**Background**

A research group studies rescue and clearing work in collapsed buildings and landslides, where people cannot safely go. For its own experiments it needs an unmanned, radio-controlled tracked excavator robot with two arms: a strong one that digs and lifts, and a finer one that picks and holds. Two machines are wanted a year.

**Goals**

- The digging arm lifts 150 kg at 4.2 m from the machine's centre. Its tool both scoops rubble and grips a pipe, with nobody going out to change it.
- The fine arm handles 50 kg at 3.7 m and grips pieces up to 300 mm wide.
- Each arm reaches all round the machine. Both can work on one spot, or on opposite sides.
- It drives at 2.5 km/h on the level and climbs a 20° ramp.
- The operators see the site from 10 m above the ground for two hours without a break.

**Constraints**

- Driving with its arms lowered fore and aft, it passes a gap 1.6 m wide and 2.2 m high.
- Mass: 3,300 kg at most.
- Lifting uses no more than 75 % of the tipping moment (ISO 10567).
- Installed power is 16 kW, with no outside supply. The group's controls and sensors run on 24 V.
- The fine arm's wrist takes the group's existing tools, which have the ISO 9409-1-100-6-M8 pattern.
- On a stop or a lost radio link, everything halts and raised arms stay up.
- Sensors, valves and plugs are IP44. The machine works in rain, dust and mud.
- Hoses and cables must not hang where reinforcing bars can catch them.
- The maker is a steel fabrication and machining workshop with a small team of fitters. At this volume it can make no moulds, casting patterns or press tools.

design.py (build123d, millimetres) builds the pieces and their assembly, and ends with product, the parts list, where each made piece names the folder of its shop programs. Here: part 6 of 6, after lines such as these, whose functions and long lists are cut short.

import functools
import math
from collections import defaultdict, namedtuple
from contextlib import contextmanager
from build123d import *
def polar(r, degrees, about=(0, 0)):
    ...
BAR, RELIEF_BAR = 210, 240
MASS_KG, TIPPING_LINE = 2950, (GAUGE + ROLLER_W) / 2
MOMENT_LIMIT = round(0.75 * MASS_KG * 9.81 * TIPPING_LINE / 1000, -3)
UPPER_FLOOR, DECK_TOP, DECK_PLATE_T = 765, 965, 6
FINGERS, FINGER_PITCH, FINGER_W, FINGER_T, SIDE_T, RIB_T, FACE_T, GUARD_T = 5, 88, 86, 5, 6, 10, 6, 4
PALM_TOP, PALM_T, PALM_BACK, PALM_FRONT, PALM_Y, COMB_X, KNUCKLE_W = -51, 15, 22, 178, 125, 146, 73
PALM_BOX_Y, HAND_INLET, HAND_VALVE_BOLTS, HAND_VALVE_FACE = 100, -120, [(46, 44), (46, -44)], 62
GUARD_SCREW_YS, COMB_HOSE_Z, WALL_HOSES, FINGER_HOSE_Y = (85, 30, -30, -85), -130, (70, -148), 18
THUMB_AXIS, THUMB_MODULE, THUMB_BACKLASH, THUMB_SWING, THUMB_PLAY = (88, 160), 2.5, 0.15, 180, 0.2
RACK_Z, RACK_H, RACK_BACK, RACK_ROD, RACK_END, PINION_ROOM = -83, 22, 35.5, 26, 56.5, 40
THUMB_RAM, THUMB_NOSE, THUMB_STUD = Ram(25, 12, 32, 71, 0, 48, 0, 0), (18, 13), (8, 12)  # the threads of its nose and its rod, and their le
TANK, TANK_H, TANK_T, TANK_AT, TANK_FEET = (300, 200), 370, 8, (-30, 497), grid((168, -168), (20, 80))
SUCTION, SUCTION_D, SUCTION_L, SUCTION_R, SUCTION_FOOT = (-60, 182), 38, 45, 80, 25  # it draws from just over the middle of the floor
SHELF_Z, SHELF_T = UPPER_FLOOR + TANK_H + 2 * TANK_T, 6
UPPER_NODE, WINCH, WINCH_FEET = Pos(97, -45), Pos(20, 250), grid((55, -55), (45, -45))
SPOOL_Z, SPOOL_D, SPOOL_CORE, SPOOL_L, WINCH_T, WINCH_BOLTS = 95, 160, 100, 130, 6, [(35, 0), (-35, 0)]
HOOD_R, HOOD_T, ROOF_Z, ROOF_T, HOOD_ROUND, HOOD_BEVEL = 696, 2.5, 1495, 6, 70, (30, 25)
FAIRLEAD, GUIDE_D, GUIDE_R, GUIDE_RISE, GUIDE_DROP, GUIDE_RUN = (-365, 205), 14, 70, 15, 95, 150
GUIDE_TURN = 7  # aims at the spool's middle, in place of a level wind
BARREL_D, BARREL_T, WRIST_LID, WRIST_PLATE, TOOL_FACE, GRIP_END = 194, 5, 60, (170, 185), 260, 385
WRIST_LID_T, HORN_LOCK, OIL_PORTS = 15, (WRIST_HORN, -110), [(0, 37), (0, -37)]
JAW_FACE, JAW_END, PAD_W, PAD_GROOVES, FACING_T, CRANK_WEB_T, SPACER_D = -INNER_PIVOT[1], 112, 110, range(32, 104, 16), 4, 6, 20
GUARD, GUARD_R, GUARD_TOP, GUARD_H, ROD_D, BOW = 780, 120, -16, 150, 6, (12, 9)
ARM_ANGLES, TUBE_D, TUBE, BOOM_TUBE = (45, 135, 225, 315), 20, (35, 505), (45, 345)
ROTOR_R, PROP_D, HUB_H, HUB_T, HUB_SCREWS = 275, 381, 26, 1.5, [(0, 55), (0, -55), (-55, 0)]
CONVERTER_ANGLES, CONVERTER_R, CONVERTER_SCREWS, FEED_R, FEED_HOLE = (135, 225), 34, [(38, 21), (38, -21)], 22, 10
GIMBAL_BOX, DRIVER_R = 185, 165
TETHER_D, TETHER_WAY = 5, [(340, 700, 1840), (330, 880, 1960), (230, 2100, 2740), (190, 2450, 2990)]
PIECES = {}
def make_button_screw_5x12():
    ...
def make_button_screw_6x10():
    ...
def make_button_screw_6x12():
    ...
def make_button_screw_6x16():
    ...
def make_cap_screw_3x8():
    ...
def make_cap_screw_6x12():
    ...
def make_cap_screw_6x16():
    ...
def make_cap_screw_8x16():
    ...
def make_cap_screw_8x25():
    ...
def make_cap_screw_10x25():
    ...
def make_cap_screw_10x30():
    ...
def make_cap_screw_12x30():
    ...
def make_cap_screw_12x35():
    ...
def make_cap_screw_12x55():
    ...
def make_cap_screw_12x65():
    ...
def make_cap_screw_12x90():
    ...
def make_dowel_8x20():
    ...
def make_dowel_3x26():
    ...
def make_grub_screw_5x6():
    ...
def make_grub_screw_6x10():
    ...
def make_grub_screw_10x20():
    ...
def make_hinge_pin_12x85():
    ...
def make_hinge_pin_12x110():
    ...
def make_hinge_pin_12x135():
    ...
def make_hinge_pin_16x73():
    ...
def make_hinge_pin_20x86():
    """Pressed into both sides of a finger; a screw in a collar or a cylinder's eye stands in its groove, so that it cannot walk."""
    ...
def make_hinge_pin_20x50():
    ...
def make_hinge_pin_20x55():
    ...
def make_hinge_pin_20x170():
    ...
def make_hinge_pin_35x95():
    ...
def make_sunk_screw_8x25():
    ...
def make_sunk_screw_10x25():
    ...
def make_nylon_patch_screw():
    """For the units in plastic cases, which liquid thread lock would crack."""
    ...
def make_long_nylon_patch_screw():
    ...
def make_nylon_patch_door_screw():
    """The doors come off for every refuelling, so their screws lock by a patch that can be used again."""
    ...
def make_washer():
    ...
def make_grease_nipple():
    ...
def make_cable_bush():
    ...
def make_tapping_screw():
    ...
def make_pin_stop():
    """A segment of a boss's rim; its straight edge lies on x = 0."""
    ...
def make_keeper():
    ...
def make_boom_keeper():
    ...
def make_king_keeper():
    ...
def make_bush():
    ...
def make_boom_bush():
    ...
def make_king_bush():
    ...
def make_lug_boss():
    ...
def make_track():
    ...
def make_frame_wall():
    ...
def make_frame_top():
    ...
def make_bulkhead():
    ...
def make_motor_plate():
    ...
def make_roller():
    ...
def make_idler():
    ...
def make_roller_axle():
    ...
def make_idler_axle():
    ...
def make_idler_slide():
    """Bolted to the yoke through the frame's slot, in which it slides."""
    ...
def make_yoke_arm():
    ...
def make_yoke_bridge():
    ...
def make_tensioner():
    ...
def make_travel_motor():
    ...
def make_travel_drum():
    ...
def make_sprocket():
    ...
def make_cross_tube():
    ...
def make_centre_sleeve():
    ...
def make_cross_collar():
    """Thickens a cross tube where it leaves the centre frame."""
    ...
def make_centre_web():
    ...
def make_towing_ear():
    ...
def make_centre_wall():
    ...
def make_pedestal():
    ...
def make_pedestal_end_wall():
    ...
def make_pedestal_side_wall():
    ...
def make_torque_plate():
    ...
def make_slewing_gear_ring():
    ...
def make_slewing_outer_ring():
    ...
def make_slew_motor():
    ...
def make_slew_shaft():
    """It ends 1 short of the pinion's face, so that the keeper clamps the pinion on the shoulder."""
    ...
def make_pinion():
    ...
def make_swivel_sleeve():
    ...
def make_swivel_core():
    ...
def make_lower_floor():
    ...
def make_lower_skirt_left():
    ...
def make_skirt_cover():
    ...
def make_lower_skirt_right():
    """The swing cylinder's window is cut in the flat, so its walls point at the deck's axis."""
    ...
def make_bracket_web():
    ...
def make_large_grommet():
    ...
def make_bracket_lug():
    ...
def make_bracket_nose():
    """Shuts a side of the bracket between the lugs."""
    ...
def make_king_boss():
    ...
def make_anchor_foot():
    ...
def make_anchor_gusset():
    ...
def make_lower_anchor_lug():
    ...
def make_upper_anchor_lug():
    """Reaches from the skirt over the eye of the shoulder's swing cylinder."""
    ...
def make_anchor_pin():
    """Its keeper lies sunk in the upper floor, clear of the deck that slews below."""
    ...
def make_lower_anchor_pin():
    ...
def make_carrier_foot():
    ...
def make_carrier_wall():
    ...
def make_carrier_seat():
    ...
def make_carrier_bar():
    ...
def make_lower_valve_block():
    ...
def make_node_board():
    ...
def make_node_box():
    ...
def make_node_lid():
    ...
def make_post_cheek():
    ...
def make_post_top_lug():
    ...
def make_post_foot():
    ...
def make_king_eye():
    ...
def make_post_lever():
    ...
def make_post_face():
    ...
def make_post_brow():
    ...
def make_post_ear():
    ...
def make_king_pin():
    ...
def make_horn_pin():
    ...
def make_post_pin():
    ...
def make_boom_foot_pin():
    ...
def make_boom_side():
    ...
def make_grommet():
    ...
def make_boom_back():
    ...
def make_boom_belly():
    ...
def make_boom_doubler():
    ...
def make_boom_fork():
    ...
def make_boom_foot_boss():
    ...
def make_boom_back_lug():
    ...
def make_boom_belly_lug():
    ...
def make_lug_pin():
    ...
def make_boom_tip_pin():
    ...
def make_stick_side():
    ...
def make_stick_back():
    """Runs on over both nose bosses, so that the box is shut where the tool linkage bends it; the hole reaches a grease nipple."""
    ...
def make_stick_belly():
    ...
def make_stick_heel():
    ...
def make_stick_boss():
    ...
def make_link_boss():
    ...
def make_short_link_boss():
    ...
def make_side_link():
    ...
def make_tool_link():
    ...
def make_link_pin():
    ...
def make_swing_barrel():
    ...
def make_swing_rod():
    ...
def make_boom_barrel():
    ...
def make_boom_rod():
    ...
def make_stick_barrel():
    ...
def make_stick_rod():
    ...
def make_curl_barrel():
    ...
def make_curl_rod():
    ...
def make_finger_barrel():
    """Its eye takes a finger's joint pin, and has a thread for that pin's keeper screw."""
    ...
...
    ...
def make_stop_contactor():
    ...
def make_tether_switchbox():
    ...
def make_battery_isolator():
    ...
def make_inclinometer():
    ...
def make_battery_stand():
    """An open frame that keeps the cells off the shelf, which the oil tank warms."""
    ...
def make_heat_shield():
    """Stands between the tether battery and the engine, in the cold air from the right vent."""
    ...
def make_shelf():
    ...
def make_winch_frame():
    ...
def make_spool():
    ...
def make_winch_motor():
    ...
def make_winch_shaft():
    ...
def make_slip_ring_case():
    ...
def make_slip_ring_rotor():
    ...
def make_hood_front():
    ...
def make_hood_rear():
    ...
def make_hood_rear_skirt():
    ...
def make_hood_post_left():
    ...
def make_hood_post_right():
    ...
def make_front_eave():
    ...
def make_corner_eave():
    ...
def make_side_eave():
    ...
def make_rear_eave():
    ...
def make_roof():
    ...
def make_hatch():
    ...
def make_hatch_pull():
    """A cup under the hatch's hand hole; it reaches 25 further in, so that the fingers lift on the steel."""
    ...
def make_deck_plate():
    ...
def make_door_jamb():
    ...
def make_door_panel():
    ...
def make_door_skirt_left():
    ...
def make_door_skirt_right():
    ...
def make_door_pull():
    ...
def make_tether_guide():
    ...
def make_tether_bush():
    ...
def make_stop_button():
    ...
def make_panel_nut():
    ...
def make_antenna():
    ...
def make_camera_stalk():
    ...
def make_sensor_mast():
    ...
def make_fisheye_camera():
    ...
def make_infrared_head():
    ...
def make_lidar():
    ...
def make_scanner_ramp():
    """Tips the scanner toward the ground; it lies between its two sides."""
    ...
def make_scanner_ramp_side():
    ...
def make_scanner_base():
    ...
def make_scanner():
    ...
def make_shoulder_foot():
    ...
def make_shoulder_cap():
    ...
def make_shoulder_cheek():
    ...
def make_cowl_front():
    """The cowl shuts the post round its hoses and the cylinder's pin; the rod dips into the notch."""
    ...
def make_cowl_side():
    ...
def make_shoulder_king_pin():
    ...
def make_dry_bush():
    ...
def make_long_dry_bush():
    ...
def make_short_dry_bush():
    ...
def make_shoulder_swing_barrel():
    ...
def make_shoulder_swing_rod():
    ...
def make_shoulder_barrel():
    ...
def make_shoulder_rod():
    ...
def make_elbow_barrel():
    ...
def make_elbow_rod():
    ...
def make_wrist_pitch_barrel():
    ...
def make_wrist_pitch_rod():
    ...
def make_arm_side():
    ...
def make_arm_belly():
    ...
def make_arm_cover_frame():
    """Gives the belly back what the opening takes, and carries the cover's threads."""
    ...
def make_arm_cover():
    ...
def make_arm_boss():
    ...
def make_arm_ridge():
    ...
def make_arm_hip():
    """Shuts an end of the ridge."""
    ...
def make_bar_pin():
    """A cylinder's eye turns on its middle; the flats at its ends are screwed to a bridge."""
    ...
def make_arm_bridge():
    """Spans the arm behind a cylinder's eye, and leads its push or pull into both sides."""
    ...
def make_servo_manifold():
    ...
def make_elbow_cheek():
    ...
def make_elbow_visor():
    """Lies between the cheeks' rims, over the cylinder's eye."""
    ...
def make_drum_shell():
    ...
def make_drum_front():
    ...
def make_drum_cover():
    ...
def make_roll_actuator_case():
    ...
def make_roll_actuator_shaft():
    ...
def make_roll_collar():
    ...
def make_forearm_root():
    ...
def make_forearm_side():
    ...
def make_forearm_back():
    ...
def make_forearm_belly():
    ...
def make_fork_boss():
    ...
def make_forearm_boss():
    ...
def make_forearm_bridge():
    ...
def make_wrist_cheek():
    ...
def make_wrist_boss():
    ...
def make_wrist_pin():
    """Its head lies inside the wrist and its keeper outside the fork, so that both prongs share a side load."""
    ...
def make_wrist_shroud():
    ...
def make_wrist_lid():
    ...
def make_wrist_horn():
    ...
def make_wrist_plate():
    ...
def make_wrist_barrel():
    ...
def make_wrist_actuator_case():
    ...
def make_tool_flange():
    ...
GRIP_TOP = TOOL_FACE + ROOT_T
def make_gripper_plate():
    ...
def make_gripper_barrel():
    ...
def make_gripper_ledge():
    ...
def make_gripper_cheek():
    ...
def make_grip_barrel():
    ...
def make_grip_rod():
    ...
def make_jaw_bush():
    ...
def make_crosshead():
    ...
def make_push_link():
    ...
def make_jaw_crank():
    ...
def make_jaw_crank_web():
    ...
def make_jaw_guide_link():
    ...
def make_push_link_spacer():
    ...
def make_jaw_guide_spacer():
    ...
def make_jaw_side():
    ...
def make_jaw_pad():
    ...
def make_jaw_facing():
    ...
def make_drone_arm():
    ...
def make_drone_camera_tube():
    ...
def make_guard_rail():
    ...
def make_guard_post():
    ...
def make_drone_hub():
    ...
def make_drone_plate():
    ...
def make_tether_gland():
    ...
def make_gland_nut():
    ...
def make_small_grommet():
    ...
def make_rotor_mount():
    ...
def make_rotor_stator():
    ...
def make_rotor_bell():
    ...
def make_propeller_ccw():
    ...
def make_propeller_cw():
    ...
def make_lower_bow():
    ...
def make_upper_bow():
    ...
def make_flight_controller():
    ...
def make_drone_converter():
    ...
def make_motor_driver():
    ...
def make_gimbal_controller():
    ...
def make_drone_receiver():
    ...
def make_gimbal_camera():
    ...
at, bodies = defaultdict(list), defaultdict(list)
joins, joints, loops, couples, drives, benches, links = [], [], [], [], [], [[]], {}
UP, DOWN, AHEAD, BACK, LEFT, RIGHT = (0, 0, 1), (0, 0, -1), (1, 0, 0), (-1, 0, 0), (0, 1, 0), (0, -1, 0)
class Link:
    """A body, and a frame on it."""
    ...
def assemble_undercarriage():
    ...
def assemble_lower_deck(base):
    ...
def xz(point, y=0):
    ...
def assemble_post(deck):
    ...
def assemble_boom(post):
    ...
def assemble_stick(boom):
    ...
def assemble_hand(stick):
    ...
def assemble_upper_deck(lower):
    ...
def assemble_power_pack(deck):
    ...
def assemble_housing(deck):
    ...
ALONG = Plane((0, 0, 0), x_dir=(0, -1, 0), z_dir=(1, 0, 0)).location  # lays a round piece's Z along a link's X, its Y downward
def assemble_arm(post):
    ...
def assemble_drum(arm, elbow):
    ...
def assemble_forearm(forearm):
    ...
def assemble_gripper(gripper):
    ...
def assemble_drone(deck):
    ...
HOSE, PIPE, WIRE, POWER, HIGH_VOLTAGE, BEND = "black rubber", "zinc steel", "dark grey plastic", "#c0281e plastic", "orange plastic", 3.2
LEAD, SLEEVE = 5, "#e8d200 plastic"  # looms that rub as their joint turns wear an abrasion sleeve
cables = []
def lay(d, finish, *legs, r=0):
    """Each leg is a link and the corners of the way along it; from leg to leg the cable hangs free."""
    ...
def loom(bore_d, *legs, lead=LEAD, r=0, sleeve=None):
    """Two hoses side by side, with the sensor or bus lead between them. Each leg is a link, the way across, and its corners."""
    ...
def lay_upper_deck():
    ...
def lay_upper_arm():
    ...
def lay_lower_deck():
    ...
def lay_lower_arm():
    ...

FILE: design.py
def lay_hand():
    """Each finger has two looms, one over the other. They pass between its root's pin and its cylinder's eye, and lie slack inside it."""
    hand, (axis_x, axis_y) = links["hand"], THUMB_AXIS
    for s in (1, -1):
        loom(3, (hand, LEFT, *[(x, 55 * s, RACK_Z) for x in (HAND_VALVE_FACE, axis_x + RACK_ROD - THUMB_RAM.outer / 2 + 1)]), lead=3)  # the outer fingers' swivels
    for number, y in enumerate(FINGER_YS, 1):
        name, s, thumb = f"finger {number}", math.copysign(1, y), number in (1, FINGERS)
        first, lane = links[f"{name} root"], FINGER_HOSE_Y * (s if thumb else -s)
        for joint, tier in (("root", 3.5), ("tip", -3.5)):
            if thumb:  # wound round the back of the shaft, their longest way: they unwind as the finger comes round
                x, z = WALL_HOSES[0] - 1, WALL_HOSES[1] + tier
                start = [(hand, (-s, 0, 0), (50, 32 * s, z), (50, 45 * s, z), (x, 78 * s, z), (x, PALM_BOX_Y * s, z)),
                         (links[f"{name} knuckle"], (-s, 0, 0), (x, axis_y * s - y, z), (x, lane, z), (COMB_X, lane, z))]
            else:
                z = COMB_HOSE_Z + tier
                start = [(hand, LEFT, (HAND_VALVE_FACE, y + lane, z + 27), (76 + tier / 3, y + lane, z + 27), (114 + tier / 3, y + lane, z), (COMB_X, y + lane, z))]
            if joint == "root":
                onward = [(first, LEFT, (6, lane, 27), (22, lane, 25), (52, lane, -3), (80, lane, -3)), (links[f"{name} root barrel"], DOWN, (66, 32, -lane / 2), (58, 24, -lane / 2))]
            else:
                onward = [(first, LEFT, (5, lane, 20), (19, lane, 18), (50, lane, -11), (166, lane, -11), (209, lane, 29)), (links[f"{name} tip barrel"], DOWN, (-4, 21, 0), (20, 21, 0))]
            loom(3, *start, *onward, lead=3, r=24 * thumb, sleeve=SLEEVE)


def lay_drone():
    top, drone = links["upper deck"], links["drone"]
    x, y = FAIRLEAD
    spool_top, guide = SHELF_Z + SHELF_T + SPOOL_Z + (SPOOL_CORE + TETHER_D) / 2, ROOF_Z - GUIDE_DROP
    lay(TETHER_D, "#4f93c8 plastic", (top, (WINCH.position.X + 31, WINCH.position.Y, spool_top - 9), (*polar(GUIDE_RUN + 40, GUIDE_TURN, FAIRLEAD), guide), (x, y, guide), (x, y, ROOF_Z + GUIDE_RISE)),
        (Link("upper deck", Pos()), *TETHER_WAY[:2]), (Link("drone", Pos()), *TETHER_WAY[2:]), (drone, (0, 0, -45), (0, 0, -5)), r=GUIDE_R)
    lay(2, WIRE, (drone, (0, 0, -5), (0, 0, HUB_H / 2 + HUB_T)))  # inside the hub the tether parts: its data pair goes to the modem
    for angle in CONVERTER_ANGLES:
        side = drone.shifted(Rot(0, 0, angle))
        lay(3, HIGH_VOLTAGE, (side, (0, 0, -5), (0, 0, 8), (FEED_R, 0, 8), (FEED_R, 0, -40), (CONVERTER_R, 0, -40)))  # and its power pair to each converter
        for finish, y in ((POWER, 25), (HOSE, -25)):  # 24 V, 4 mm2 each way
            lay(4, finish, (side, (CONVERTER_R + 8, y, -20), (99, y, -20), (99, y, 22), (50, y / 4, 22)))
    for angle in ARM_ANGLES:
        arm = drone.shifted(Rot(0, 0, angle))
        lay(4, POWER, (arm, (56, 0, 18), (100, 0, 18), (DRIVER_R - 28, 0, 14)))
        lay(4, HOSE, (arm, (DRIVER_R + 28, 6, 13), (205, 12, 11), (222, 15, -8), (238, 4, -19), (ROTOR_R - 22, 0, -19)))
    lay(3, HOSE, (drone, (44, 0, 20), (100, 0, 20), (130, 0, 14), (GIMBAL_BOX - 23, 0, 14)))
    lay(3, HOSE, (drone, (GIMBAL_BOX + 23, 0, 13), (BOOM_TUBE[1] - 40, 0, 13)))
    lay(2, WIRE, (drone, (-44, 20, 20), (-90, 68, 20), (-335, 313, 16), (-GUARD / 2, 235, -8), (-GUARD / 2, 33, -10)))  # receiver, along an arm and the guard


def assemble():
    lower = assemble_lower_deck(assemble_undercarriage())
    swing_post = assemble_post(lower)
    upper, shoulder_post = assemble_upper_deck(lower)
    assemble_power_pack(upper)
    assemble_housing(upper)
    assemble_hand(assemble_stick(assemble_boom(swing_post)))
    assemble_gripper(assemble_forearm(assemble_drum(*assemble_arm(shoulder_post))))
    assemble_drone(upper)
    for lay_part in (lay_upper_deck, lay_upper_arm, lay_lower_deck, lay_lower_arm, lay_hand, lay_drone):
        lay_part()


def show():
    def fingers(root, tip):
        return {f"finger {n} {joint}": angle for n in range(1, FINGERS + 1) for joint, angle in (("root", root), ("tip", tip))}
    pose = {name: 0 for name in [entry["joint"] for entry in drives if "track" not in entry["joint"]] + ["tether.tilt", "tether.lean", "tether.turn"]}
    rollers = {joint["name"]: 90 for joint in joints if "roller" in joint["name"]}
    moves = [
        {**rollers, "roll": 400, "lower slew": -12, "upper slew": 12, "wrist roll": 90},
        {"boom": -18, "stick": 22, "boom swing": -15, "curl": -25, "shoulder": -10, "elbow": 12, "wrist pitch": -5, "shoulder swing": 12, **fingers(15, 20)},
        {"boom": -10, "stick": -10, "curl": -105, "grip": -30, **fingers(-5, -10)},
        {"boom": 12, "shoulder": 20, "elbow": 35, "wrist pitch": 30, "forearm roll": 45},
        {"lower slew": 45, "upper slew": -35, "forearm roll": -20, "wrist roll": 0, "winch": 90, "finger 1 swivel": 60, "finger 5 swivel": 60},
        {"curl": -10, "finger 1 swivel": THUMB_SWING, "finger 5 swivel": THUMB_SWING},
    ]
    for k, move in enumerate(moves, 1):
        pose = {**pose, **move, **{f"propeller {n}": 90 * k for n in range(1, 5)}}
        yield {"move": pose, "seconds": 1.2}


if __name__ == "__main__":
    assemble()
    assembly = Compound(children=[
        *[place * make_cross_tube() for place in at["Cross tube"]],  # Cross tube
        *[place * make_centre_sleeve() for place in at["Centre sleeve"]],  # Centre sleeve
        *[place * make_towing_ear() for place in at["Towing ear"]],  # Towing ear
        *[place * make_centre_web() for place in at["Centre web"]],  # Centre web
        *[place * make_cross_collar() for place in at["Cross collar"]],  # Cross collar
        *[place * make_centre_wall() for place in at["Centre wall"]],  # Centre wall
        *[place * make_torque_plate() for place in at["Torque plate"]],  # Torque plate
        *[place * make_pedestal_end_wall() for place in at["Pedestal end wall"]],  # Pedestal end wall
        *[place * make_pedestal_side_wall() for place in at["Pedestal side wall"]],  # Pedestal side wall
        *[place * make_pedestal() for place in at["Pedestal"]],  # Pedestal
        *[place * make_frame_top() for place in at["Frame top"]],  # Frame top
        *[place * make_frame_wall() for place in at["Frame wall"]],  # Frame wall
        *[place * make_bulkhead() for place in at["Bulkhead"]],  # Bulkhead
        *[place * make_motor_plate() for place in at["Motor plate"]],  # Motor plate
        *[place * make_tensioner() for place in at["Tensioner"]],  # Tensioner
        *[place * make_yoke_bridge() for place in at["Yoke bridge"]],  # Yoke bridge
        *[place * make_yoke_arm() for place in at["Yoke arm"]],  # Yoke arm
        *[place * make_idler() for place in at["Idler"]],  # Idler
        *[place * make_idler_axle() for place in at["Idler axle"]],  # Idler axle
        *[place * make_idler_slide() for place in at["Idler slide"]],  # Idler slide
        *[place * make_cap_screw_12x55() for place in at["Cap screw 12x55, thread lock"]],  # Cap screw 12x55, thread lock
        *[place * make_roller() for place in at["Roller"]],  # Roller
        *[place * make_roller_axle() for place in at["Roller axle"]],  # Roller axle
        *[place * make_cap_screw_12x35() for place in at["Cap screw 12x35, thread lock"]],  # Cap screw 12x35, thread lock
        *[place * make_travel_motor() for place in at["Travel motor"]],  # Travel motor
        *[place * make_travel_drum() for place in at["Travel drum"]],  # Travel drum
        *[place * make_sprocket() for place in at["Sprocket"]],  # Sprocket
        *[place * make_track() for place in at["Track"]],  # Track
        *[place * make_slewing_gear_ring() for place in at["Slewing gear ring"]],  # Slewing gear ring
        *[place * make_slewing_outer_ring() for place in at["Slewing outer ring"]],  # Slewing outer ring
        *[place * make_dowel_8x20() for place in at["Dowel 8x20"]],  # Dowel 8x20
        *[place * make_lower_floor() for place in at["Lower floor"]],  # Lower floor
        *[place * make_bracket_web() for place in at["Bracket web"]],  # Bracket web
        *[place * make_bracket_lug() for place in at["Bracket lug"]],  # Bracket lug
        *[place * make_bracket_nose() for place in at["Bracket nose"]],  # Bracket nose
        *[place * make_king_boss() for place in at["King boss"]],  # King boss
        *[place * make_grease_nipple() for place in at["Grease nipple"]],  # Grease nipple
        *[place * make_anchor_foot() for place in at["Anchor foot"]],  # Anchor foot
        *[place * make_anchor_gusset() for place in at["Anchor gusset"]],  # Anchor gusset
        *[place * make_lower_anchor_lug() for place in at["Lower anchor lug"]],  # Lower anchor lug
        *[place * make_pin_stop() for place in at["Pin stop"]],  # Pin stop
        *[place * make_lower_skirt_left() for place in at["Lower skirt left"]],  # Lower skirt left
        *[place * make_lower_skirt_right() for place in at["Lower skirt right"]],  # Lower skirt right
        *[place * make_king_bush() for place in at["King bush"]],  # King bush
        *[place * make_large_grommet() for place in at["Large grommet"]],  # Large grommet
        *[place * make_swivel_sleeve() for place in at["Swivel sleeve"]],  # Swivel sleeve
        *[place * make_swivel_core() for place in at["Swivel core"]],  # Swivel core
        *[place * make_cap_screw_10x25() for place in at["Cap screw 10x25, thread lock"]],  # Cap screw 10x25, thread lock
        *[place * make_slew_motor() for place in at["Slew motor"]],  # Slew motor
        *[place * make_slew_shaft() for place in at["Slew shaft"]],  # Slew shaft
        *[place * make_pinion() for place in at["Pinion"]],  # Pinion
        *[place * make_keeper() for place in at["Keeper"]],  # Keeper
        *[place * make_sunk_screw_10x25() for place in at["Sunk screw 10x25, thread lock"]],  # Sunk screw 10x25, thread lock
        *[place * make_carrier_foot() for place in at["Carrier foot"]],  # Carrier foot
        *[place * make_carrier_wall() for place in at["Carrier wall"]],  # Carrier wall
        *[place * make_carrier_bar() for place in at["Carrier bar"]],  # Carrier bar
        *[place * make_carrier_seat() for place in at["Carrier seat"]],  # Carrier seat
        *[place * make_cap_screw_12x65() for place in at["Cap screw 12x65, thread lock"]],  # Cap screw 12x65, thread lock
        *[place * make_lower_valve_block() for place in at["Lower valve block"]],  # Lower valve block
        *[place * make_node_box() for place in at["Node box"]],  # Node box
        *[place * make_cable_bush() for place in at["Cable bush"]],  # Cable bush
        *[place * make_washer() for place in at["Washer"]],  # Washer
        *[place * make_cap_screw_6x16() for place in at["Cap screw 6x16, thread lock"]],  # Cap screw 6x16, thread lock
        *[place * make_node_board() for place in at["Node board"]],  # Node board
        *[place * make_tapping_screw() for place in at["Tapping screw"]],  # Tapping screw
        *[place * make_node_lid() for place in at["Node lid"]],  # Node lid
        *[place * make_skirt_cover() for place in at["Skirt cover"]],  # Skirt cover
        *[place * make_button_screw_6x10() for place in at["Button screw 6x10, thread lock"]],  # Button screw 6x10, thread lock
        *[place * make_swing_barrel() for place in at["Swing barrel"]],  # Swing barrel
        *[place * make_swing_rod() for place in at["Swing rod"]],  # Swing rod
        *[place * make_lower_anchor_pin() for place in at["Lower anchor pin"]],  # Lower anchor pin
        *[place * make_post_foot() for place in at["Post foot"]],  # Post foot
        *[place * make_post_face() for place in at["Post face"]],  # Post face
        *[place * make_post_cheek() for place in at["Post cheek"]],  # Post cheek
        *[place * make_post_top_lug() for place in at["Post top lug"]],  # Post top lug
        *[place * make_post_brow() for place in at["Post brow"]],  # Post brow
        *[place * make_king_eye() for place in at["King eye"]],  # King eye
        *[place * make_post_lever() for place in at["Post lever"]],  # Post lever
        *[place * make_post_ear() for place in at["Post ear"]],  # Post ear
        *[place * make_king_pin() for place in at["King pin"]],  # King pin
        *[place * make_king_keeper() for place in at["King keeper"]],  # King keeper
        *[place * make_horn_pin() for place in at["Horn pin"]],  # Horn pin
        *[place * make_upper_floor() for place in at["Upper floor"]],  # Upper floor
        *[place * make_recess_wall() for place in at["Recess wall"]],  # Recess wall
        *[place * make_wall_stiffener() for place in at["Wall stiffener"]],  # Wall stiffener
        *[place * make_shoulder_lug() for place in at["Shoulder lug"]],  # Shoulder lug
        *[place * make_shoulder_web() for place in at["Shoulder web"]],  # Shoulder web
        *[place * make_shoulder_boss() for place in at["Shoulder boss"]],  # Shoulder boss
        *[place * make_upper_skirt() for place in at["Upper skirt"]],  # Upper skirt
        *[place * make_duct_side_sill() for place in at["Duct side sill"]],  # Duct side sill
        *[place * make_duct_rear_sill() for place in at["Duct rear sill"]],  # Duct rear sill
        *[place * make_upper_anchor_lug() for place in at["Upper anchor lug"]],  # Upper anchor lug
        *[place * make_hood_lug() for place in at["Hood lug"]],  # Hood lug
        *[place * make_shoulder_foot() for place in at["Shoulder foot"]],  # Shoulder foot
        *[place * make_shoulder_cheek() for place in at["Shoulder cheek"]],  # Shoulder cheek
        *[place * make_shoulder_cap() for place in at["Shoulder cap"]],  # Shoulder cap
        *[place * make_shoulder_king_pin() for place in at["Shoulder king pin"]],  # Shoulder king pin
        *[place * make_shoulder_swing_barrel() for place in at["Shoulder swing barrel"]],  # Shoulder swing barrel
        *[place * make_shoulder_swing_rod() for place in at["Shoulder swing rod"]],  # Shoulder swing rod
        *[place * make_anchor_pin() for place in at["Anchor pin"]],  # Anchor pin
        *[place * make_hinge_pin_20x50() for place in at["Hinge pin 20x50"]],  # Hinge pin 20x50
        *[place * make_grub_screw_5x6() for place in at["Grub screw 5x6, thread lock"]],  # Grub screw 5x6, thread lock
        *[place * make_main_valve_block() for place in at["Main valve block"]],  # Main valve block
        *[place * make_cooler() for place in at["Cooler"]],  # Cooler
        *[place * make_starter_battery() for place in at["Starter battery"]],  # Starter battery
        *[place * make_pressure_filter() for place in at["Pressure filter"]],  # Pressure filter
        *[place * make_accumulator() for place in at["Accumulator"]],  # Accumulator
        *[place * make_inclinometer() for place in at["Inclinometer"]],  # Inclinometer
        *[place * make_tank_base() for place in at["Tank base"]],  # Tank base
        *[place * make_tank_shell() for place in at["Tank shell"]],  # Tank shell
        *[place * make_tank_lid() for place in at["Tank lid"]],  # Tank lid
        *[place * make_tank_head() for place in at["Tank head"]],  # Tank head
        *[place * make_oil_tank_shell() for place in at["Oil tank shell"]],  # Oil tank shell
        *[place * make_suction_stub() for place in at["Suction stub"]],  # Suction stub
        *[place * make_engine_mount() for place in at["Engine mount"]],  # Engine mount
        *[place * make_engine() for place in at["Engine"]],  # Engine
        *[place * make_pump() for place in at["Pump"]],  # Pump
        *[place * make_shelf() for place in at["Shelf"]],  # Shelf
        *[place * make_heat_shield() for place in at["Heat shield"]],  # Heat shield
        *[place * make_winch_frame() for place in at["Winch frame"]],  # Winch frame
        *[place * make_cap_screw_6x12() for place in at["Cap screw 6x12, thread lock"]],  # Cap screw 6x12, thread lock
        *[place * make_spool() for place in at["Spool"]],  # Spool
        *[place * make_slip_ring_case() for place in at["Slip ring case"]],  # Slip ring case
        *[place * make_slip_ring_rotor() for place in at["Slip ring rotor"]],  # Slip ring rotor
        *[place * make_winch_motor() for place in at["Winch motor"]],  # Winch motor
        *[place * make_winch_shaft() for place in at["Winch shaft"]],  # Winch shaft
        *[place * make_grub_screw_6x10() for place in at["Grub screw 6x10, thread lock"]],  # Grub screw 6x10, thread lock
        *[place * make_battery_stand() for place in at["Battery stand"]],  # Battery stand
        *[place * make_tether_battery() for place in at["Tether battery"]],  # Tether battery
        *[place * make_long_nylon_patch_screw() for place in at["Long nylon patch screw"]],  # Long nylon patch screw
        *[place * make_controller() for place in at["Controller"]],  # Controller
        *[place * make_nylon_patch_screw() for place in at["Nylon patch screw"]],  # Nylon patch screw
        *[place * make_converter() for place in at["Converter"]],  # Converter
        *[place * make_stop_contactor() for place in at["Stop contactor"]],  # Stop contactor
        *[place * make_tether_switchbox() for place in at["Tether switchbox"]],  # Tether switchbox
        *[place * make_battery_isolator() for place in at["Battery isolator"]],  # Battery isolator
        *[place * make_cap_screw_8x16() for place in at["Cap screw 8x16, thread lock"]],  # Cap screw 8x16, thread lock
        *[place * make_deck_plate() for place in at["Deck plate"]],  # Deck plate
        *[place * make_duct_side() for place in at["Duct side"]],  # Duct side
        *[place * make_duct_rear() for place in at["Duct rear"]],  # Duct rear
        *[place * make_duct_lid() for place in at["Duct lid"]],  # Duct lid
        *[place * make_hood_rear_skirt() for place in at["Hood rear skirt"]],  # Hood rear skirt
        *[place * make_hood_rear() for place in at["Hood rear"]],  # Hood rear
        *[place * make_door_jamb() for place in at["Door jamb"]],  # Door jamb
        *[place * make_hood_front() for place in at["Hood front"]],  # Hood front
        *[place * make_hood_post_left() for place in at["Hood post left"]],  # Hood post left
        *[place * make_hood_post_right() for place in at["Hood post right"]],  # Hood post right
        *[place * make_front_eave() for place in at["Front eave"]],  # Front eave
        *[place * make_rear_eave() for place in at["Rear eave"]],  # Rear eave
        *[place * make_corner_eave() for place in at["Corner eave"]],  # Corner eave
        *[place * make_side_eave() for place in at["Side eave"]],  # Side eave
        *[place * make_roof() for place in at["Roof"]],  # Roof
        *[place * make_tether_guide() for place in at["Tether guide"]],  # Tether guide
        *[place * make_tether_bush() for place in at["Tether bush"]],  # Tether bush
        *[place * make_camera_stalk() for place in at["Camera stalk"]],  # Camera stalk
        *[place * make_fisheye_camera() for place in at["Fisheye camera"]],  # Fisheye camera
        *[place * make_stop_button() for place in at["Stop button"]],  # Stop button
        *[place * make_panel_nut() for place in at["Panel nut"]],  # Panel nut
        *[place * make_antenna() for place in at["Antenna"]],  # Antenna
        *[place * make_door_panel() for place in at["Door panel"]],  # Door panel
        *[place * make_door_skirt_left() for place in at["Door skirt left"]],  # Door skirt left
        *[place * make_door_pull() for place in at["Door pull"]],  # Door pull
        *[place * make_nylon_patch_door_screw() for place in at["Nylon patch door screw"]],  # Nylon patch door screw
        *[place * make_door_skirt_right() for place in at["Door skirt right"]],  # Door skirt right
        *[place * make_hatch() for place in at["Hatch"]],  # Hatch
        *[place * make_scanner_ramp_side() for place in at["Scanner ramp side"]],  # Scanner ramp side
        *[place * make_scanner_ramp() for place in at["Scanner ramp"]],  # Scanner ramp
        *[place * make_hatch_pull() for place in at["Hatch pull"]],  # Hatch pull
        *[place * make_sensor_mast() for place in at["Sensor mast"]],  # Sensor mast
        *[place * make_infrared_head() for place in at["Infrared head"]],  # Infrared head
        *[place * make_lidar() for place in at["Lidar"]],  # Lidar
        *[place * make_scanner_base() for place in at["Scanner base"]],  # Scanner base
        *[place * make_scanner() for place in at["Scanner"]],  # Scanner
        *[place * make_boom_belly() for place in at["Boom belly"]],  # Boom belly
        *[place * make_boom_side() for place in at["Boom side"]],  # Boom side
        *[place * make_boom_back() for place in at["Boom back"]],  # Boom back
        *[place * make_boom_doubler() for place in at["Boom doubler"]],  # Boom doubler
        *[place * make_boom_fork() for place in at["Boom fork"]],  # Boom fork
        *[place * make_boom_foot_boss() for place in at["Boom foot boss"]],  # Boom foot boss
        *[place * make_boom_back_lug() for place in at["Boom back lug"]],  # Boom back lug
        *[place * make_lug_boss() for place in at["Lug boss"]],  # Lug boss
        *[place * make_boom_belly_lug() for place in at["Boom belly lug"]],  # Boom belly lug
        *[place * make_boom_bush() for place in at["Boom bush"]],  # Boom bush
        *[place * make_grommet() for place in at["Grommet"]],  # Grommet
        *[place * make_boom_foot_pin() for place in at["Boom foot pin"]],  # Boom foot pin
        *[place * make_boom_keeper() for place in at["Boom keeper"]],  # Boom keeper
        *[place * make_boom_barrel() for place in at["Boom barrel"]],  # Boom barrel
        *[place * make_boom_rod() for place in at["Boom rod"]],  # Boom rod
        *[place * make_post_pin() for place in at["Post pin"]],  # Post pin
        *[place * make_lug_pin() for place in at["Lug pin"]],  # Lug pin
        *[place * make_stick_belly() for place in at["Stick belly"]],  # Stick belly
        *[place * make_stick_side() for place in at["Stick side"]],  # Stick side
        *[place * make_stick_back() for place in at["Stick back"]],  # Stick back
        *[place * make_stick_heel() for place in at["Stick heel"]],  # Stick heel
        *[place * make_stick_boss() for place in at["Stick boss"]],  # Stick boss
        *[place * make_link_boss() for place in at["Link boss"]],  # Link boss
        *[place * make_bush() for place in at["Bush"]],  # Bush
        *[place * make_boom_tip_pin() for place in at["Boom tip pin"]],  # Boom tip pin
        *[place * make_stick_barrel() for place in at["Stick barrel"]],  # Stick barrel
        *[place * make_stick_rod() for place in at["Stick rod"]],  # Stick rod
        *[place * make_palm() for place in at["Palm"]],  # Palm
        *[place * make_coupler_ear() for place in at["Coupler ear"]],  # Coupler ear
        *[place * make_palm_comb() for place in at["Palm comb"]],  # Palm comb
        *[place * make_swivel_case_left() for place in at["Swivel case left"]],  # Swivel case left
        *[place * make_swivel_case_right() for place in at["Swivel case right"]],  # Swivel case right
        *[place * make_palm_wall() for place in at["Palm wall"]],  # Palm wall
        *[place * make_palm_heel() for place in at["Palm heel"]],  # Palm heel
        *[place * make_knuckle_ear() for place in at["Knuckle ear"]],  # Knuckle ear
        *[place * make_palm_brow() for place in at["Palm brow"]],  # Palm brow
        *[place * make_finger_bush() for place in at["Finger bush"]],  # Finger bush
        *[place * make_journal_bush() for place in at["Journal bush"]],  # Journal bush
        *[place * make_foot_bush() for place in at["Foot bush"]],  # Foot bush
        *[place * make_finger_barrel() for place in at["Finger barrel"]],  # Finger barrel
        *[place * make_finger_rod() for place in at["Finger rod"]],  # Finger rod
        *[place * make_hinge_pin_16x73() for place in at["Hinge pin 16x73"]],  # Hinge pin 16x73
        *[place * make_finger_back() for place in at["Finger back"]],  # Finger back
        *[place * make_finger_side() for place in at["Finger side"]],  # Finger side
        *[place * make_finger_belly() for place in at["Finger belly"]],  # Finger belly
        *[place * make_pin_collar() for place in at["Pin collar"]],  # Pin collar
        *[place * make_hinge_pin_20x86() for place in at["Hinge pin 20x86"]],  # Hinge pin 20x86
        *[place * make_finger_face() for place in at["Finger face"]],  # Finger face
        *[place * make_finger_rib() for place in at["Finger rib"]],  # Finger rib
        *[place * make_finger_tip() for place in at["Finger tip"]],  # Finger tip
        *[place * make_finger_end_wall() for place in at["Finger end wall"]],  # Finger end wall
        *[place * make_finger_shield() for place in at["Finger shield"]],  # Finger shield
        *[place * make_lower_knuckle_hub() for place in at["Lower knuckle hub"]],  # Lower knuckle hub
        *[place * make_swivel_ear() for place in at["Swivel ear"]],  # Swivel ear
        *[place * make_upper_knuckle_hub() for place in at["Upper knuckle hub"]],  # Upper knuckle hub
        *[place * make_swivel_rack() for place in at["Swivel rack"]],  # Swivel rack
        *[place * make_swivel_barrel() for place in at["Swivel barrel"]],  # Swivel barrel
        *[place * make_swivel_rod() for place in at["Swivel rod"]],  # Swivel rod
        *[place * make_swivel_shaft() for place in at["Swivel shaft"]],  # Swivel shaft
        *[place * make_swivel_case_lid() for place in at["Swivel case lid"]],  # Swivel case lid
        *[place * make_button_screw_5x12() for place in at["Button screw 5x12, thread lock"]],  # Button screw 5x12, thread lock
        *[place * make_hand_manifold() for place in at["Hand manifold"]],  # Hand manifold
        *[place * make_cap_screw_10x30() for place in at["Cap screw 10x30, thread lock"]],  # Cap screw 10x30, thread lock
        *[place * make_palm_guard() for place in at["Palm guard"]],  # Palm guard
        *[place * make_button_screw_6x12() for place in at["Button screw 6x12, thread lock"]],  # Button screw 6x12, thread lock
        *[place * make_link_pin() for place in at["Link pin"]],  # Link pin
        *[place * make_tool_link() for place in at["Tool link"]],  # Tool link
        *[place * make_short_link_boss() for place in at["Short link boss"]],  # Short link boss
        *[place * make_long_dry_bush() for place in at["Long dry bush"]],  # Long dry bush
        *[place * make_side_link() for place in at["Side link"]],  # Side link
        *[place * make_curl_barrel() for place in at["Curl barrel"]],  # Curl barrel
        *[place * make_curl_rod() for place in at["Curl rod"]],  # Curl rod
        *[place * make_arm_belly() for place in at["Arm belly"]],  # Arm belly
        *[place * make_arm_cover_frame() for place in at["Arm cover frame"]],  # Arm cover frame
        *[place * make_arm_side() for place in at["Arm side"]],  # Arm side
        *[place * make_arm_boss() for place in at["Arm boss"]],  # Arm boss
        *[place * make_arm_bridge() for place in at["Arm bridge"]],  # Arm bridge
        *[place * make_arm_ridge() for place in at["Arm ridge"]],  # Arm ridge
        *[place * make_arm_hip() for place in at["Arm hip"]],  # Arm hip
        *[place * make_shoulder_barrel() for place in at["Shoulder barrel"]],  # Shoulder barrel
        *[place * make_shoulder_rod() for place in at["Shoulder rod"]],  # Shoulder rod
        *[place * make_bar_pin() for place in at["Bar pin"]],  # Bar pin
        *[place * make_cap_screw_12x90() for place in at["Cap screw 12x90, thread lock"]],  # Cap screw 12x90, thread lock
        *[place * make_elbow_barrel() for place in at["Elbow barrel"]],  # Elbow barrel
        *[place * make_elbow_rod() for place in at["Elbow rod"]],  # Elbow rod
        *[place * make_arm_cover() for place in at["Arm cover"]],  # Arm cover
        *[place * make_servo_manifold() for place in at["Servo manifold"]],  # Servo manifold
        *[place * make_button_screw_6x16() for place in at["Button screw 6x16, thread lock"]],  # Button screw 6x16, thread lock
        *[place * make_grub_screw_10x20() for place in at["Grub screw 10x20, thread lock"]],  # Grub screw 10x20, thread lock
        *[place * make_hinge_pin_35x95() for place in at["Hinge pin 35x95"]],  # Hinge pin 35x95
        *[place * make_cowl_front() for place in at["Cowl front"]],  # Cowl front
        *[place * make_cowl_side() for place in at["Cowl side"]],  # Cowl side
        *[place * make_drum_shell() for place in at["Drum shell"]],  # Drum shell
        *[place * make_elbow_cheek() for place in at["Elbow cheek"]],  # Elbow cheek
        *[place * make_drum_front() for place in at["Drum front"]],  # Drum front
        *[place * make_elbow_visor() for place in at["Elbow visor"]],  # Elbow visor
        *[place * make_dry_bush() for place in at["Dry bush"]],  # Dry bush
        *[place * make_roll_actuator_case() for place in at["Roll actuator case"]],  # Roll actuator case
        *[place * make_roll_actuator_shaft() for place in at["Roll actuator shaft"]],  # Roll actuator shaft
        *[place * make_cap_screw_12x30() for place in at["Cap screw 12x30, thread lock"]],  # Cap screw 12x30, thread lock
        *[place * make_drum_cover() for place in at["Drum cover"]],  # Drum cover
        *[place * make_roll_collar() for place in at["Roll collar"]],  # Roll collar

        *[place * make_forearm_belly() for place in at["Forearm belly"]],  # Forearm belly
        *[place * make_forearm_side() for place in at["Forearm side"]],  # Forearm side
        *[place * make_fork_boss() for place in at["Fork boss"]],  # Fork boss
        *[place * make_forearm_boss() for place in at["Forearm boss"]],  # Forearm boss
        *[place * make_forearm_bridge() for place in at["Forearm bridge"]],  # Forearm bridge
        *[place * make_forearm_back() for place in at["Forearm back"]],  # Forearm back
        *[place * make_forearm_root() for place in at["Forearm root"]],  # Forearm root
        *[place * make_short_dry_bush() for place in at["Short dry bush"]],  # Short dry bush
        *[place * make_wrist_lid() for place in at["Wrist lid"]],  # Wrist lid
        *[place * make_wrist_horn() for place in at["Wrist horn"]],  # Wrist horn
        *[place * make_wrist_cheek() for place in at["Wrist cheek"]],  # Wrist cheek
        *[place * make_wrist_boss() for place in at["Wrist boss"]],  # Wrist boss
        *[place * make_wrist_plate() for place in at["Wrist plate"]],  # Wrist plate
        *[place * make_wrist_shroud() for place in at["Wrist shroud"]],  # Wrist shroud
        *[place * make_wrist_barrel() for place in at["Wrist barrel"]],  # Wrist barrel
        *[place * make_wrist_actuator_case() for place in at["Wrist actuator case"]],  # Wrist actuator case
        *[place * make_tool_flange() for place in at["Tool flange"]],  # Tool flange
        *[place * make_cap_screw_8x25() for place in at["Cap screw 8x25, thread lock"]],  # Cap screw 8x25, thread lock
        *[place * make_wrist_pitch_barrel() for place in at["Wrist pitch barrel"]],  # Wrist pitch barrel
        *[place * make_wrist_pitch_rod() for place in at["Wrist pitch rod"]],  # Wrist pitch rod
        *[place * make_hinge_pin_20x55() for place in at["Hinge pin 20x55"]],  # Hinge pin 20x55
        *[place * make_wrist_pin() for place in at["Wrist pin"]],  # Wrist pin
        *[place * make_hinge_pin_20x170() for place in at["Hinge pin 20x170"]],  # Hinge pin 20x170
        *[place * make_gripper_plate() for place in at["Gripper plate"]],  # Gripper plate
        *[place * make_grip_barrel() for place in at["Grip barrel"]],  # Grip barrel
        *[place * make_grip_rod() for place in at["Grip rod"]],  # Grip rod
        *[place * make_sunk_screw_8x25() for place in at["Sunk screw 8x25, thread lock"]],  # Sunk screw 8x25, thread lock
        *[place * make_crosshead() for place in at["Crosshead"]],  # Crosshead
        *[place * make_jaw_bush() for place in at["Jaw bush"]],  # Jaw bush
        *[place * make_push_link() for place in at["Push link"]],  # Push link
        *[place * make_push_link_spacer() for place in at["Push link spacer"]],  # Push link spacer
        *[place * make_hinge_pin_12x85() for place in at["Hinge pin 12x85"]],  # Hinge pin 12x85
        *[place * make_gripper_barrel() for place in at["Gripper barrel"]],  # Gripper barrel
        *[place * make_gripper_ledge() for place in at["Gripper ledge"]],  # Gripper ledge
        *[place * make_gripper_cheek() for place in at["Gripper cheek"]],  # Gripper cheek
        *[place * make_jaw_crank_web() for place in at["Jaw crank web"]],  # Jaw crank web
        *[place * make_jaw_crank() for place in at["Jaw crank"]],  # Jaw crank
        *[place * make_hinge_pin_12x110() for place in at["Hinge pin 12x110"]],  # Hinge pin 12x110
        *[place * make_hinge_pin_12x135() for place in at["Hinge pin 12x135"]],  # Hinge pin 12x135
        *[place * make_jaw_guide_link() for place in at["Jaw guide link"]],  # Jaw guide link
        *[place * make_jaw_guide_spacer() for place in at["Jaw guide spacer"]],  # Jaw guide spacer
        *[place * make_jaw_pad() for place in at["Jaw pad"]],  # Jaw pad
        *[place * make_jaw_side() for place in at["Jaw side"]],  # Jaw side
        *[place * make_jaw_facing() for place in at["Jaw facing"]],  # Jaw facing
        *[place * make_drone_hub() for place in at["Drone hub"]],  # Drone hub
        *[place * make_drone_plate() for place in at["Drone plate"]],  # Drone plate
        *[place * make_tether_gland() for place in at["Tether gland"]],  # Tether gland
        *[place * make_gland_nut() for place in at["Gland nut"]],  # Gland nut
        *[place * make_small_grommet() for place in at["Small grommet"]],  # Small grommet
        *[place * make_drone_converter() for place in at["Drone converter"]],  # Drone converter
        *[place * make_cap_screw_3x8() for place in at["Cap screw 3x8, thread lock"]],  # Cap screw 3x8, thread lock
        *[place * make_flight_controller() for place in at["Flight controller"]],  # Flight controller
        *[place * make_drone_camera_tube() for place in at["Drone camera tube"]],  # Drone camera tube
        *[place * make_gimbal_camera() for place in at["Gimbal camera"]],  # Gimbal camera
        *[place * make_gimbal_controller() for place in at["Gimbal controller"]],  # Gimbal controller
        *[place * make_drone_arm() for place in at["Drone arm"]],  # Drone arm
        *[place * make_rotor_mount() for place in at["Rotor mount"]],  # Rotor mount
        *[place * make_dowel_3x26() for place in at["Dowel 3x26"]],  # Dowel 3x26
        *[place * make_motor_driver() for place in at["Motor driver"]],  # Motor driver
        *[place * make_rotor_stator() for place in at["Rotor stator"]],  # Rotor stator
        *[place * make_rotor_bell() for place in at["Rotor bell"]],  # Rotor bell
        *[place * make_propeller_ccw() for place in at["Propeller ccw"]],  # Propeller ccw
        *[place * make_upper_bow() for place in at["Upper bow"]],  # Upper bow
        *[place * make_guard_post() for place in at["Guard post"]],  # Guard post
        *[place * make_lower_bow() for place in at["Lower bow"]],  # Lower bow
        *[place * make_propeller_cw() for place in at["Propeller cw"]],  # Propeller cw
        *[place * make_guard_rail() for place in at["Guard rail"]],  # Guard rail
        *[place * make_drone_receiver() for place in at["Drone receiver"]],  # Drone receiver
    ])

    # The machine has no counterweight: for a full load at full reach, the other arm reaches out the opposite way, or props it.
    # The limiter sums the moment from the encoders, the cylinders' pressures and the inclinometer, so that a slope counts too. At MOMENT_LIMIT it
    # allows only moves that lessen it, and a tenth over it opens the stop contactor. The controller also keeps the arms from meeting
    tools = [
        {"on": "Finger face-1", "at": links["finger 3 tip"].point(*xz(FINGER_FACE[-1])), "payload_kg": 150},
        {"on": "Jaw pad-1", "at": links["jaw 1"].point(70, 0, JAW_FACE + FACING_T), "payload_kg": 50},
    ]
    oil_tank = links["upper deck"].shifted(Pos(0, 0, UPPER_FLOOR) * tank_places()[1])
    tool_end = links["gripper"].shifted(ALONG)

    product = {
        "name": "Dual-arm tracked disaster excavator robot",
        "yearly": 2,

        "pieces": PIECES,
        "bodies": bodies,
        "joins": joins,
        # The main axes first, then the fingers
        "joints": sorted(joints, key=lambda joint: "finger" in joint["name"]),
        "loops": sorted(loops, key=lambda loop: "finger" in loop["between"][0]),
        "couples": couples,
        "drives": drives,
        "tools": tools,
        # Oil, 210 bar and 65 L/min: tank, pump, filter, main valve block with accumulator, cooler, tank. Main block: upper slew, shoulder swing,
        #   both tracks (through both swivels) and the supply of the others. Lower block: lower slew, swing, boom, stick, curl. Hand manifold: fingers and their swivels.
        #   Arm manifold: shoulder, elbow, forearm roll. Forearm manifold: wrist pitch, wrist roll, grip.
        #   The cases of the pump and of the slew and travel motors drain to the tank head past the cooler, the motors' through the swivels' seventh port.
        #   Bores: 16 for the pump's 65 L/min, 10 for boom, stick, curl, slews and tracks (46 at most), 8 for shoulder, elbow and hand (22), 6 or 5 to the wrist (13), 3 to each finger (4).
        # 12 V 60 A: alternator and starter battery, whose isolator is behind the left door; feeds the starter, the glow plugs and the converter; the controller works starter relay and throttle.
        # 24 V 25 A: converter. Unswitched, 7 A: controller, and from it four cameras, scanner, lidar, infrared head and inclinometer. The tether's charger takes what is spare, 7 A at most.
        # 24 V switched, 13 A at most: the contactor, which the stop button, the radio stop, the moment limiter and the watchdog open; feeds the upper node and the winch's motor and clutch.
        #   Upper node: main block with its shut-off, brake release and engine stop coils, and from there both servo manifolds; the slip ring.
        #   Lower node: lower block with its shut-off and brake release coils, and from there the hand manifold; the lower slip ring.
        #   Without current the oil is shut off, the spring brakes close, the winch runs free and the engine stops. Each cylinder and
        #   rotary actuator is locked by a holding valve on its own body, with no hose between; a burst hose shows in its pressures and shuts it.
        #   Relief valves in the same block let an overloaded or sun-warmed actuator give way into its hoses, which its valve opens to the return when at rest.
        #   The two swivels of the outer fingers are the exception: their holding valves sit in the hand manifold, with relief valves that save the teeth from a blow.
        # Encoders and pressure sensors report to the valve that drives them, by the lead between their two hoses, and on by CAN.
        # 277 V 5 A: tether battery, switchbox, winch slip ring, tether, two converters. A stop lands the drone, and the switchbox opens 20 s later; on an insulation fault it opens at once.
        # 24 V 50 A on the drone: four motor drivers, each limited to 11.5 A from the rail, and 3 A for autopilot, computer and gimbal. It hovers on 17 A and manoeuvres on 33.
        "cables": cables,
        "order": benches[0],
        "rolls": {"along": [0, -1, 0], "wheels": [["left track", "Sprocket-1", "Track-1"], ["right track", "Sprocket-2", "Track-2"]]},
        "digs": [f"{piece}-{k}" for piece in ("Finger tip", "Finger face") for k in range(1, len(at[piece]) + 1)],
        "show": list(show()),
        # volts are the controls', watts the diesel's; ip is that of the sensors, valves and plugs, while the vented housing is IP23
        "spec": {
            "grams": 1000 * MASS_KG,  # an estimate
            "load_moment_limit_newton_metres": MOMENT_LIMIT,
            "volts": 24, "watts": 16000, "ip": 44,
            "loads": [{"on": tool["on"], "at": tool["at"], "newtons": 10 * tool["payload_kg"], "way": DOWN} for tool in tools],
            # The made oil passages: the suction pipe, and both ports through the gripper plate; all others lie in bought units and hoses
            "flows": [
                {"of": "oil", "bar": 0.3, "bore": 25, "in": oil_tank.point(-80, 0, TANK_H / 2), "out": oil_tank.point(TANK[0] / 2 + SUCTION_L - 5, SUCTION[0], TANK_T + SUCTION[1])},
                *[{"of": "oil", "bar": BAR, "bore": 4, "in": tool_end.point(*p, TOOL_FACE - 4), "out": tool_end.point(*p, GRIP_TOP + 4)} for p in OIL_PORTS],
            ],
        },
    }
